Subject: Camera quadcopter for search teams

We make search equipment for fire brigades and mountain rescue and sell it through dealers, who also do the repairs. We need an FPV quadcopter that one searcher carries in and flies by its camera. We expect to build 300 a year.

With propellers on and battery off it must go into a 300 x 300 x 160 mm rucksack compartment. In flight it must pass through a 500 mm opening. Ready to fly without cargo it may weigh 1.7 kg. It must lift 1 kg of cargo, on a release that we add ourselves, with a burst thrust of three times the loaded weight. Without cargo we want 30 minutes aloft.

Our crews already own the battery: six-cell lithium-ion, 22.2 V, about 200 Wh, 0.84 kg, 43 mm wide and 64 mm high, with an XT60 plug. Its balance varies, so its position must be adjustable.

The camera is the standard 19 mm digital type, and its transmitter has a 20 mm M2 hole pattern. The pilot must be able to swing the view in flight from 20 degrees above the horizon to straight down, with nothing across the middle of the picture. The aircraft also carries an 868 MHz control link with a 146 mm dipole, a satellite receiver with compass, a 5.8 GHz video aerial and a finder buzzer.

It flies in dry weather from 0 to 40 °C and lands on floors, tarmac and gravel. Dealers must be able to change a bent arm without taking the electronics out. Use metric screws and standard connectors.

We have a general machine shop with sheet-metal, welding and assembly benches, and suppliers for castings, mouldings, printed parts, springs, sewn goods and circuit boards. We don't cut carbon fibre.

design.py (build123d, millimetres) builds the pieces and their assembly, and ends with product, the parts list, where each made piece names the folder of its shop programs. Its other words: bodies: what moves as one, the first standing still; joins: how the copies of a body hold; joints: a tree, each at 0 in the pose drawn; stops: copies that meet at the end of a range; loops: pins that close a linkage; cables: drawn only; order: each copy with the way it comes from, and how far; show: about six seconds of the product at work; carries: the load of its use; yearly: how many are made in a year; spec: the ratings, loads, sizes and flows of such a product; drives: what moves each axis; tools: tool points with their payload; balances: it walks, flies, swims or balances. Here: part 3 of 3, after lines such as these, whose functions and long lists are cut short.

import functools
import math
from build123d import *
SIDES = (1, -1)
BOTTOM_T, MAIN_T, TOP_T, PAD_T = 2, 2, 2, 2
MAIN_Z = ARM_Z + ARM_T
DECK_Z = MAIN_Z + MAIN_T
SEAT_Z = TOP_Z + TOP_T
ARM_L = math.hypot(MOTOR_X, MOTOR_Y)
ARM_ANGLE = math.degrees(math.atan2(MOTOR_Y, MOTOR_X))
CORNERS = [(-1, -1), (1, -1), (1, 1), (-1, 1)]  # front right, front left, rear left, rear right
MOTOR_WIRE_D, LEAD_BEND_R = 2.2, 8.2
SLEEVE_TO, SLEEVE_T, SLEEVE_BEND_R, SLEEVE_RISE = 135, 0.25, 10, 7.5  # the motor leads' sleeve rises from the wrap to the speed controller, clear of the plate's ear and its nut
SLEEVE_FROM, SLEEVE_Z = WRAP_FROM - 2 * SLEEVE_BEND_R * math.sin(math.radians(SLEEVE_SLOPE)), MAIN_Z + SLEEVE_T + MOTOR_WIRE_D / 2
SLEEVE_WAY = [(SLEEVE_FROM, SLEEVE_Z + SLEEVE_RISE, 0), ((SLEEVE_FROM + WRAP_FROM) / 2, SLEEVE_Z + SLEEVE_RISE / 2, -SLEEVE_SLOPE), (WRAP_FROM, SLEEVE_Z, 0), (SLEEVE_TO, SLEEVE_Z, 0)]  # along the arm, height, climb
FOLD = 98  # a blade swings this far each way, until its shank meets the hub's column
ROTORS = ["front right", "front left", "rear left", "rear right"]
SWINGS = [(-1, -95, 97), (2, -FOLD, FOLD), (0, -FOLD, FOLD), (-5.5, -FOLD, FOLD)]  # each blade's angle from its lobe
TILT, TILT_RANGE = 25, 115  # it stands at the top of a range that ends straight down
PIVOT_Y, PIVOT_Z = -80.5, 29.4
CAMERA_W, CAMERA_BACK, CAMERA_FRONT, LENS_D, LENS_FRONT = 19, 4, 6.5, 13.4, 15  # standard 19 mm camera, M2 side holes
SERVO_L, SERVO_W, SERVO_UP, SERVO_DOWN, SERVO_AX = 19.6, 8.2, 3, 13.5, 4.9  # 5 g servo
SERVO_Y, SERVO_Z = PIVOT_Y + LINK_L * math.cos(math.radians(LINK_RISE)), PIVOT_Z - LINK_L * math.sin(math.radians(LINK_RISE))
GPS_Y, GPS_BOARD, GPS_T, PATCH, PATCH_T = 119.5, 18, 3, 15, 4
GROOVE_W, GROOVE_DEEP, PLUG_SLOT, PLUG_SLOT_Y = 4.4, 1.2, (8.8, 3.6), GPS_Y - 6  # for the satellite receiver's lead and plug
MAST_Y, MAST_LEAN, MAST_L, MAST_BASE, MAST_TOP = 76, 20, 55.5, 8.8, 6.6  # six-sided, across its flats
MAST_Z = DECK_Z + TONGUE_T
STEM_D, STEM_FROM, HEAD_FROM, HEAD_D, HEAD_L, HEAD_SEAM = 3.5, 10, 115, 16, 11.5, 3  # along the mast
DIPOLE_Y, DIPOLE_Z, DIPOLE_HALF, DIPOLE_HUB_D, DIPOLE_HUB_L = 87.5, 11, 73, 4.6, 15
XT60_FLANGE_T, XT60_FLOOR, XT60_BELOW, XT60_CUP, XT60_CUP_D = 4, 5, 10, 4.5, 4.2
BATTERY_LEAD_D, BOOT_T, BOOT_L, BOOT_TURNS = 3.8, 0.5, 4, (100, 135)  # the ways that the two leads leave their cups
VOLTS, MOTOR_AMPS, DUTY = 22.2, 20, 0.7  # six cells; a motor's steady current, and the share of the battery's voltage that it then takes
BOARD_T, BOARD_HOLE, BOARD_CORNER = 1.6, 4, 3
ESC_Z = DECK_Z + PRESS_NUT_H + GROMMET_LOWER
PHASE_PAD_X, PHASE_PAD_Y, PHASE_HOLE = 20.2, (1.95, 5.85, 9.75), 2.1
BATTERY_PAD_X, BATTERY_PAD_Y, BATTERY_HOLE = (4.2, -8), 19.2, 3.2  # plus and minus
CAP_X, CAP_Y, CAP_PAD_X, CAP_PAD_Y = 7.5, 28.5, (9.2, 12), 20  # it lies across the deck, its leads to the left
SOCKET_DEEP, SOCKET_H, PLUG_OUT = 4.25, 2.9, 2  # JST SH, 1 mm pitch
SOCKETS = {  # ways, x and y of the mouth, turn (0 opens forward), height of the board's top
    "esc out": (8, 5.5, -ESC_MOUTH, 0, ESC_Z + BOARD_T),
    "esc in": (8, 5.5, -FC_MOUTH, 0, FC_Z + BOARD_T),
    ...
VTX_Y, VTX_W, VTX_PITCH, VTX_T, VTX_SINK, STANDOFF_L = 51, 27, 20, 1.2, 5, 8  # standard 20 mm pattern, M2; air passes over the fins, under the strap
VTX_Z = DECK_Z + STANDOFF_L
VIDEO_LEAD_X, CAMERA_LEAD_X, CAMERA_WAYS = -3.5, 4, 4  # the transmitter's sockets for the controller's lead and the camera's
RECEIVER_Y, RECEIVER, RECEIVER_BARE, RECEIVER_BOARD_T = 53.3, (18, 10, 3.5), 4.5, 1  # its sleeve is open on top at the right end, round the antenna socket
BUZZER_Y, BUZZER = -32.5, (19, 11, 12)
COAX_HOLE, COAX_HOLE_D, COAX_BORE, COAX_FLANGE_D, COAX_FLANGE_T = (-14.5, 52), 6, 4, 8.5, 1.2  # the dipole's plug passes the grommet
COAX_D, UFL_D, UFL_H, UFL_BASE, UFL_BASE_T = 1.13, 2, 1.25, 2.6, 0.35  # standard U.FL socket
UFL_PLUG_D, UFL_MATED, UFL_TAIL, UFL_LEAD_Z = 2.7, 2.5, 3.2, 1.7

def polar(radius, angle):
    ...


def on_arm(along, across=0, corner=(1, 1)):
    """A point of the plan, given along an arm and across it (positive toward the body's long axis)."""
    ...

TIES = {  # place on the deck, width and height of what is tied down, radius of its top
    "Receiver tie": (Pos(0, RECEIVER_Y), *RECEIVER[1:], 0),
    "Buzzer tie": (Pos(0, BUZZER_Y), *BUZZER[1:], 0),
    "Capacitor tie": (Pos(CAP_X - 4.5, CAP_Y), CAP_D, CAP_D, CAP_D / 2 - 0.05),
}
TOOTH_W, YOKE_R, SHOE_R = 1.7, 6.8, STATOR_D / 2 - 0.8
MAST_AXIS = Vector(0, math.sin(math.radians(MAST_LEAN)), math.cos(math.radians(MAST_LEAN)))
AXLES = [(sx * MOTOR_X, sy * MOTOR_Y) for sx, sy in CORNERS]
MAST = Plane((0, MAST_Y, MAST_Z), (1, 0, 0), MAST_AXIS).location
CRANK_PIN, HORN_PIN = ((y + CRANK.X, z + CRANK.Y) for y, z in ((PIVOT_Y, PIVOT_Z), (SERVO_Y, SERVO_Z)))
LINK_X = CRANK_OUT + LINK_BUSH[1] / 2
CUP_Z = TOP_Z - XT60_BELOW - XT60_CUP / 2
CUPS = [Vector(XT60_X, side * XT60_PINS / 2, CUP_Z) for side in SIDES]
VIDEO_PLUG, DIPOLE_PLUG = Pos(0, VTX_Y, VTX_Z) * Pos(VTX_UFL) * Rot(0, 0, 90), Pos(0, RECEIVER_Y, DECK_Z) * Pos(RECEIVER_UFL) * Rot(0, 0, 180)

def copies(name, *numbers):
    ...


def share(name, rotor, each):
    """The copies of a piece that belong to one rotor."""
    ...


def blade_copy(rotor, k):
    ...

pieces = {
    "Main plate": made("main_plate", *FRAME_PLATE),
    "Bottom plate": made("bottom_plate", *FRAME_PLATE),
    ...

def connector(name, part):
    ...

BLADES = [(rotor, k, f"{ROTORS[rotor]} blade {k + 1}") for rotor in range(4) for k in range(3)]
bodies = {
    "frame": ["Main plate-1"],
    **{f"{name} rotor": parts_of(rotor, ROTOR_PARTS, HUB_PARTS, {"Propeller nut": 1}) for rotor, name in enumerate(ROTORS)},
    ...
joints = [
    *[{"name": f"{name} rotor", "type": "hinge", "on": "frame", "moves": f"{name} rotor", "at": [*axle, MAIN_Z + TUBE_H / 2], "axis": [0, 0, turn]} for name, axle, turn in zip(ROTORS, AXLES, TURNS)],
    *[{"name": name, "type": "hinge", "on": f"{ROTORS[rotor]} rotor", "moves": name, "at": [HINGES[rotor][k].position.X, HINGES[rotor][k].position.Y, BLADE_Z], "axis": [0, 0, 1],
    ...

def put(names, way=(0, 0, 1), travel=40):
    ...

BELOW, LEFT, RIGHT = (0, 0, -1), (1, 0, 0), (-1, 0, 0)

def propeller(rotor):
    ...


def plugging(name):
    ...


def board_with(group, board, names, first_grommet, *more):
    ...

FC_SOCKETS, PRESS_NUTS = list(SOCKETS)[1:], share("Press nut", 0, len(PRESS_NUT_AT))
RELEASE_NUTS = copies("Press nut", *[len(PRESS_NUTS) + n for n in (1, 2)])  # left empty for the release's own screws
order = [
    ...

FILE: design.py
    put("@speed controller"),  # the motor leads are soldered now, from above, with the socket bent aside
    {"put": share("Arm wrap", 0, 4), "in_place": "wound"},
    board_with("flight controller", "Flight controller-1", FC_SOCKETS, 5),
    put("@flight controller"),
    put(share("Stack nut", 0, 4), travel=10),
    plugging("esc out"), plugging("esc in"), plugging("servo"),
    put(["Control receiver-1", "Buzzer-1"]),
    {"put": [f"{name}-1" for name in TIES], "in_place": "tied"},
    plugging("receiver"), plugging("buzzer"),
    {"group": "tail", "steps": [  # built on the bench, where the antenna's plug and lead are fed down the mast and out of its window
        {"put": ["Tail mount-1"]},
        put(["Satellite receiver-1", "Satellite patch-1", "Satellite patch electrode-1"], travel=8),
        put(["Video antenna stem-1", "Video antenna head-1"], MAST_AXIS, 50),
        put("Dipole-1", BELOW, 10),
        {"put": copies("Dipole tie", 1, 2), "in_place": "tied"},
    ]},
    put("@tail"),
    put("Antenna plug-1", travel=5),  # the dipole's: up through the grommet and down on the receiver, while the rear bay is open
    plugging("gps"),
    put(share("Standoff", 0, 4)),
    put(share("Standoff screw", 0, 4), BELOW, 10),
    put(["Video transmitter-1", "Video heat sink-1"]),
    put(share("Standoff screw", 1, 4), travel=10),
    put("Antenna plug-2", travel=5),
    plugging("video"),
    {"group": "top deck", "steps": [{"put": ["Top plate-1"]}, put("Battery pad-1", travel=5)]},
    put("@top deck"),  # it drops over the socket's nose and the cage's tabs
    put(share("Post screw", 1, 6), travel=10),
    put(copies("Socket screw", 1, 2), travel=10),
    put(copies("Buckle", 1, 2), travel=10),  # they come sewn into their straps
    {"put": ["Front strap-1", "Rear strap-1"], "in_place": "threaded"},
    *[step for rotor in range(4) for step in propeller(rotor)],
]

joins = [
    *[[nut, "Main plate-1", "press"] for nut in PRESS_NUTS],
    *[[nut, "Bottom plate-1", "press"] for nut in RELEASE_NUTS],
    *[[f"Arm wrap-{n}", f"{under}-{n}", "glue"] for n in range(1, 5) for under in ("Arm", "Lead sleeve")],
    *[[f"Contact boot-{n}", under, "glue"] for n in (1, 2) for under in (f"Battery contact-{n}", "Battery socket-1")],
    ["Battery pad-1", "Top plate-1", "glue"],
    ["Front strap-1", "Top plate-1", "tie"], ["Rear strap-1", "Top plate-1", "tie"],  # each is sewn round its buckle, looped round the plate and closed on its own hooks
    *[[f"{name}-1", held, "tie"] for name, unit in zip(TIES, ("Control receiver-1", "Buzzer-1", "Capacitor-1")) for held in (unit, "Main plate-1")],
    ["Satellite receiver-1", "Tail mount-1", "glue"],  # double-sided tape
    ["Video antenna stem-1", "Tail mount-1", "glue"],
    *[[tie, held, "tie"] for tie in copies("Dipole tie", 1, 2) for held in ("Dipole-1", "Tail mount-1")],
    ["Capacitor-1", "Speed controller-1", "solder"],
    *[[connector(name, "socket"), "Flight controller-1" if name in FC_SOCKETS else "Speed controller-1", "solder"] for name in SOCKETS],
    *[[connector(name, "plug"), connector(name, "socket"), "press"] for name in SOCKETS],  # a friction lock that a hand pulls apart
    ["Antenna plug-1", "Control receiver-1", "press"], ["Antenna plug-2", "Video transmitter-1", "press"],  # a spring shell that a fingernail lifts off
]


def lead(d, *points, first="frame"):
    """A black lead through points of (x, y, z, heading); only its first point may lie on a moving body."""
    return {"d": d, "finish": "black rubber", "through": [[first if k == 0 else "frame", list(point[:3]), list(point[3])] for k, point in enumerate(points)]}


def plug_end(name):
    _, x, y, turn, z = SOCKETS[name]
    out = polar(1, turn - 90)
    return (x + PLUG_OUT * out.X, y + PLUG_OUT * out.Y, z + SOCKET_H / 2, out)


def ribbon(cores, *points, first="frame", across=None):
    """Cores side by side along one way, level unless told how they lie."""
    def beside(point, core):
        side = across or Vector(point[3]).cross(Vector(0, 0, 1)).normalized()
        return (*(Vector(point[:3]) + side * CORE_D * (core - (cores - 1) / 2)), point[3])

    return [lead(CORE_D, *(beside(point, core) for point in points), first=first) for core in range(cores)]

def plugged(name, *points):
    return ribbon(SOCKETS[name][0], plug_end(name), *points)


def motor_lead(corner, k):
    """From its pad into its lane along the board's edge, then through the sleeve to its tail of the winding."""
    (sx, sy), across, high = corner, (k - 1) * MOTOR_WIRE_D, SLEEVE_Z + SLEEVE_RISE
    lane, aside = Vector(on_arm(SLEEVE_FROM, -MOTOR_WIRE_D)) + polar(LEAD_BEND_R, ARM_ANGLE - 90) - Vector(LEAD_BEND_R + k * MOTOR_WIRE_D, 0), (0, sy, 0)
    leaves = polar(1, math.degrees(math.asin(1 - (lane.X - PHASE_PAD_X) / LEAD_BEND_R)))
    along_board = [(sx * lane.X, sy * y, high, aside) for y in (PHASE_PAD_Y[k] + LEAD_BEND_R * leaves.X, lane.Y)]
    along_arm = [(*on_arm(along, across, corner), z, (*on_arm(1, 0, corner), math.tan(math.radians(climb)))) for along, z, climb in (*SLEEVE_WAY, (ARM_L - YOKE_R - 2, SLEEVE_Z, 0))]
    return lead(MOTOR_WIRE_D - 0.1, (sx * PHASE_PAD_X, sy * PHASE_PAD_Y[k], ESC_TOP + MOTOR_WIRE_D / 2, (sx * leaves.X, sy * leaves.Y, 0)), *along_board, *along_arm)


def coax_end(plug):
    """Where a coaxial lead leaves its plug."""
    mouth, beyond = ((plug * Pos(reach, 0, UFL_LEAD_Z)).position for reach in (UFL_TAIL, UFL_TAIL + 1))
    return (*mouth, beyond - mouth)


def battery_lead(k, *points):
    """From its cup, out through the boot."""
    way = polar(1, BOOT_TURNS[k])
    return lead(BATTERY_LEAD_D, *[(*(CUPS[k] + way * reach), way) for reach in (XT60_CUP_D / 2, BOOT_L)], *points)


def board_loop():
    """From the speed controller round and up into the flight controller."""
    (x, y, low, _), (_, back, high, _) = plug_end("esc out"), plug_end("esc in")
    return ribbon(SOCKETS["esc in"][0], (x, y, low, AHEAD), (x, y - (high - low) / 2, (low + high) / 2, (0, 0, 1)), (x, y, high, AFT), (x, back, high, AFT), across=Vector(LEFT))


AFT, AHEAD = (0, 1, 0), (0, -1, 0)
CORE_D = 0.6
ESC_TOP, GROOVE_Z = ESC_Z + BOARD_T, DECK_Z + GROOVE_DEEP / 2
CAMERA_BACKWARD = Vector(0, math.cos(math.radians(TILT)), -math.sin(math.radians(TILT)))
CAMERA_CLAMP = Vector(3, PIVOT_Y, PIVOT_Z) + CAMERA_BACKWARD * (CAMERA_BACK + 1.2)
VTX_SOCKET = (VTX_Y - VTX_W / 2, VTX_Z + VTX_T + 1.2)

# Rails, their sources and their loads
#   22.2 V, 60 A: six-cell battery -> XT60 -> two 12 AWG leads -> speed controller, with the capacitor and a surge clamp at its pads.
#       Four motors at their steady 20 A take 0.7 of the battery's voltage, so they draw 56 A from it and leave 10 W in the 40 V switches and the shunts, under the propellers' wash;
#       at their peak they draw 135 A, which the flight controller ends after two seconds. Pulling the XT60 cuts the drives; the radio's switch disarms them.
#       The motors have no fuse, which would drop the aircraft. The flight controller takes the throttle back on the shunts' reading of the total current (Kelvin-sensed, 15 mV/A to 220 A);
#       each bridge's processor cuts its own motor when the back EMF says that it is blocked; the voltage reading calls it home before the cells are flat.
#   10 V, 0.1 A and 3.3 V, 0.05 A: on the speed controller, for its gate drivers, which reach each gate through 22 ohms, and its four processors.
#   22.2 V, 0.6 A: 1.5 A fuse on the speed controller -> eight-way loop to the flight controller, beside the four throttle signals and the current reading.
#   10 V, 0.8 A: flight controller -> five-way lead (with a serial port and its own ground) -> video transmitter -> camera lead -> camera; coax to the mast.
#   5 V, 0.9 A: flight controller -> tilt servo (three-way, timer output), buzzer (three-way, switched) and the 4.5 V rail.
#   4.5 V, 0.35 A: 5 V or USB, through a diode each -> control receiver (four-way, serial; coax to the dipole), satellite receiver and compass (six-way, serial and I2C).
#   3.3 V, 0.2 A: from 4.5 V on the flight controller, for its processor, gyro, barometer and log memory.
#   USB, 5 V, for setting up: a TVS array at the flight controller's USB-C socket clamps both data lines and the supply.
# Each motor hangs on its own three-phase bridge by three soldered 18 AWG leads in a braided sleeve; the bridge senses the rotor by its back EMF and brakes it electrically.
cables = [
    *[motor_lead(corner, k) for corner in CORNERS for k in range(3)],
    battery_lead(0, (-28.3, 15.8, 25.3, (0.5, 1, 0.35)), (-21.3, 21.9, 26.7, (1, 0.4, 0)), (BATTERY_PAD_X[1], BATTERY_PAD_Y + 1, CUP_Z, (1, -0.7, -0.4))),
    battery_lead(1, (-35.4, 7.3, 25, (-0.1, 1, 0.3)), (-33.4, 16, 28.4, (0.7, 1, 0.55)), (-21.8, 21.7, 32, (1, 0.1, 0)), (-7.2, 23.4, 26.4, (1, -0.25, -0.6)), (BATTERY_PAD_X[0], BATTERY_PAD_Y + 1, CUP_Z, (1, -0.1, 0))),
    *board_loop(),
    *plugged("servo", (-4.5, -33, 30, (0.3, -1, 0)), (4, -50, SERVO_Z + SERVO_W / 2, (0.3, -0.6, -0.7))),
    *plugged("buzzer", (-22.9, -9.5, 28.9, AHEAD), (-20.5, -24, 25.5, (0.35, -0.9, -0.25)), (-BUZZER[0] / 2, BUZZER_Y, DECK_Z + BUZZER[2] / 2, LEFT)),
    *plugged("receiver", (23.9, 10.5, 28.7, (0, 1, -0.1)), (21.5, 30, 23.5, (-0.2, 1, -0.25)), (17, 46, 19.5, (-0.3, 1, -0.25)), (RECEIVER[0] / 2, RECEIVER_Y, DECK_Z + RECEIVER[2] / 2, RIGHT)),
    *plugged("gps", (4.5, CAP_Y, 27.8, (0, 1, -0.1)), (4.5, 35.3, 23.7, (0, 0.6, -1)), (4.2, 39.5, 21.9, AFT), (2, 56, 21.7, (-0.15, 1, 0)), (0.7, 61.5, 19.6, (-0.15, 1, -1.1)), (0, 65.5, GROOVE_Z, AFT), (0, PLUG_SLOT_Y - 1.8, GROOVE_Z, AFT),
             (0, PLUG_SLOT_Y + 1, MAST_Z - GPS_T, (0, 1, 1.3))),
    *plugged("video", (VIDEO_LEAD_X, *VTX_SOCKET, AFT)),
    *ribbon(CAMERA_WAYS, (*CAMERA_CLAMP, CAMERA_BACKWARD), (3, -56, 31.5, (0, 1, 0.1)), (1, -20, 32.8, AFT), (-13, 0, 32.8, AFT), (1, 20, 32.8, AFT), (3.5, 31, 29.6, (0.1, 1, -0.6)), (CAMERA_LEAD_X, *VTX_SOCKET, AFT), first="camera"),  # its bow is the slack for the tilt
    lead(COAX_D, coax_end(VIDEO_PLUG), (0, MAST_Y - 2, MAST_Z + 5.4, AFT), (*(MAST * Pos(0, 0, STEM_FROM)).position, MAST_AXIS)),
    lead(COAX_D, coax_end(DIPOLE_PLUG), (COAX_HOLE[0] + 0.8, COAX_HOLE[1], DECK_Z + 1.3, (-1, 0, -1)), (COAX_HOLE[0] - 0.7, COAX_HOLE[1], MAIN_Z - 0.5, BELOW),
         (COAX_HOLE[0], COAX_HOLE[1] + 5, 8.5, (0.25, 1, 0)), (0, DIPOLE_Y - 7, DIPOLE_Z, AFT)),
]

SPREAD = {name: -SWINGS[rotor][k] for rotor, k, name in BLADES}


def spun(turns):
    return {f"{name} rotor": 360 * turns for name in ROTORS}


product = {
    "name": "FPV search quadcopter",
    "yearly": 300,
    "pieces": pieces,
    "bodies": bodies,
    "joins": joins,
    "joints": joints,
    "stops": [{"joint": name, "at": side * FOLD - SWINGS[rotor][k], "between": [blade_copy(rotor, k), f"Lower hub-{rotor + 1}"]} for rotor, k, name in BLADES for side in SIDES],
    "loops": [{"between": ["link", "horn"], "at": [-LINK_X, *HORN_PIN], "axis": [1, 0, 0]}],
    "drives": [  # 0.00735 N m per ampere, 28,900 rpm unloaded at 22.2 V; steady 20 A, 18,000 rpm, 14 N of thrust and 36 W in the winding; peak 35 A, 23,800 rpm, 24 N
        *[{"joint": f"{name} rotor", "by": [f"Motor stator-{n}", f"Motor flux ring-{n}"], "rated": 0.147, "peak": 0.257, "speed": 173000} for n, name in enumerate(ROTORS, 1)],
        {"joint": "camera tilt", "by": ["Servo case-1", "Servo output-1"], "rated": 0.027, "peak": 0.08, "speed": 600},  # one to one, through horn and link
    ],
    "tools": [{"on": "Battery pad-1", "at": [0, 0, SEAT_Z + PAD_T], "payload_kg": 1.84}],
    "balances": True,
    "carries": [{"on": ["Battery pad-1"], "newtons": 74}],  # that load at full thrust
    "cables": cables,
    "order": order,
    "show": [
        {"move": SPREAD, "seconds": 1.2},
        {"move": spun(2), "seconds": 1, "steady": True},
        {"move": {**spun(7), "camera tilt": TILT_RANGE}, "seconds": 2, "steady": True},
        {"move": {**spun(12), "camera tilt": 0}, "seconds": 2, "steady": True},
    ],
    "spec": {
        "grams": 520,
        "volts": VOLTS,
        "loads": [{"on": "Motor base-1", "newtons": 24, "way": [0, 0, 1], "at": [*AXLES[0], MAIN_Z]}],
    },
}
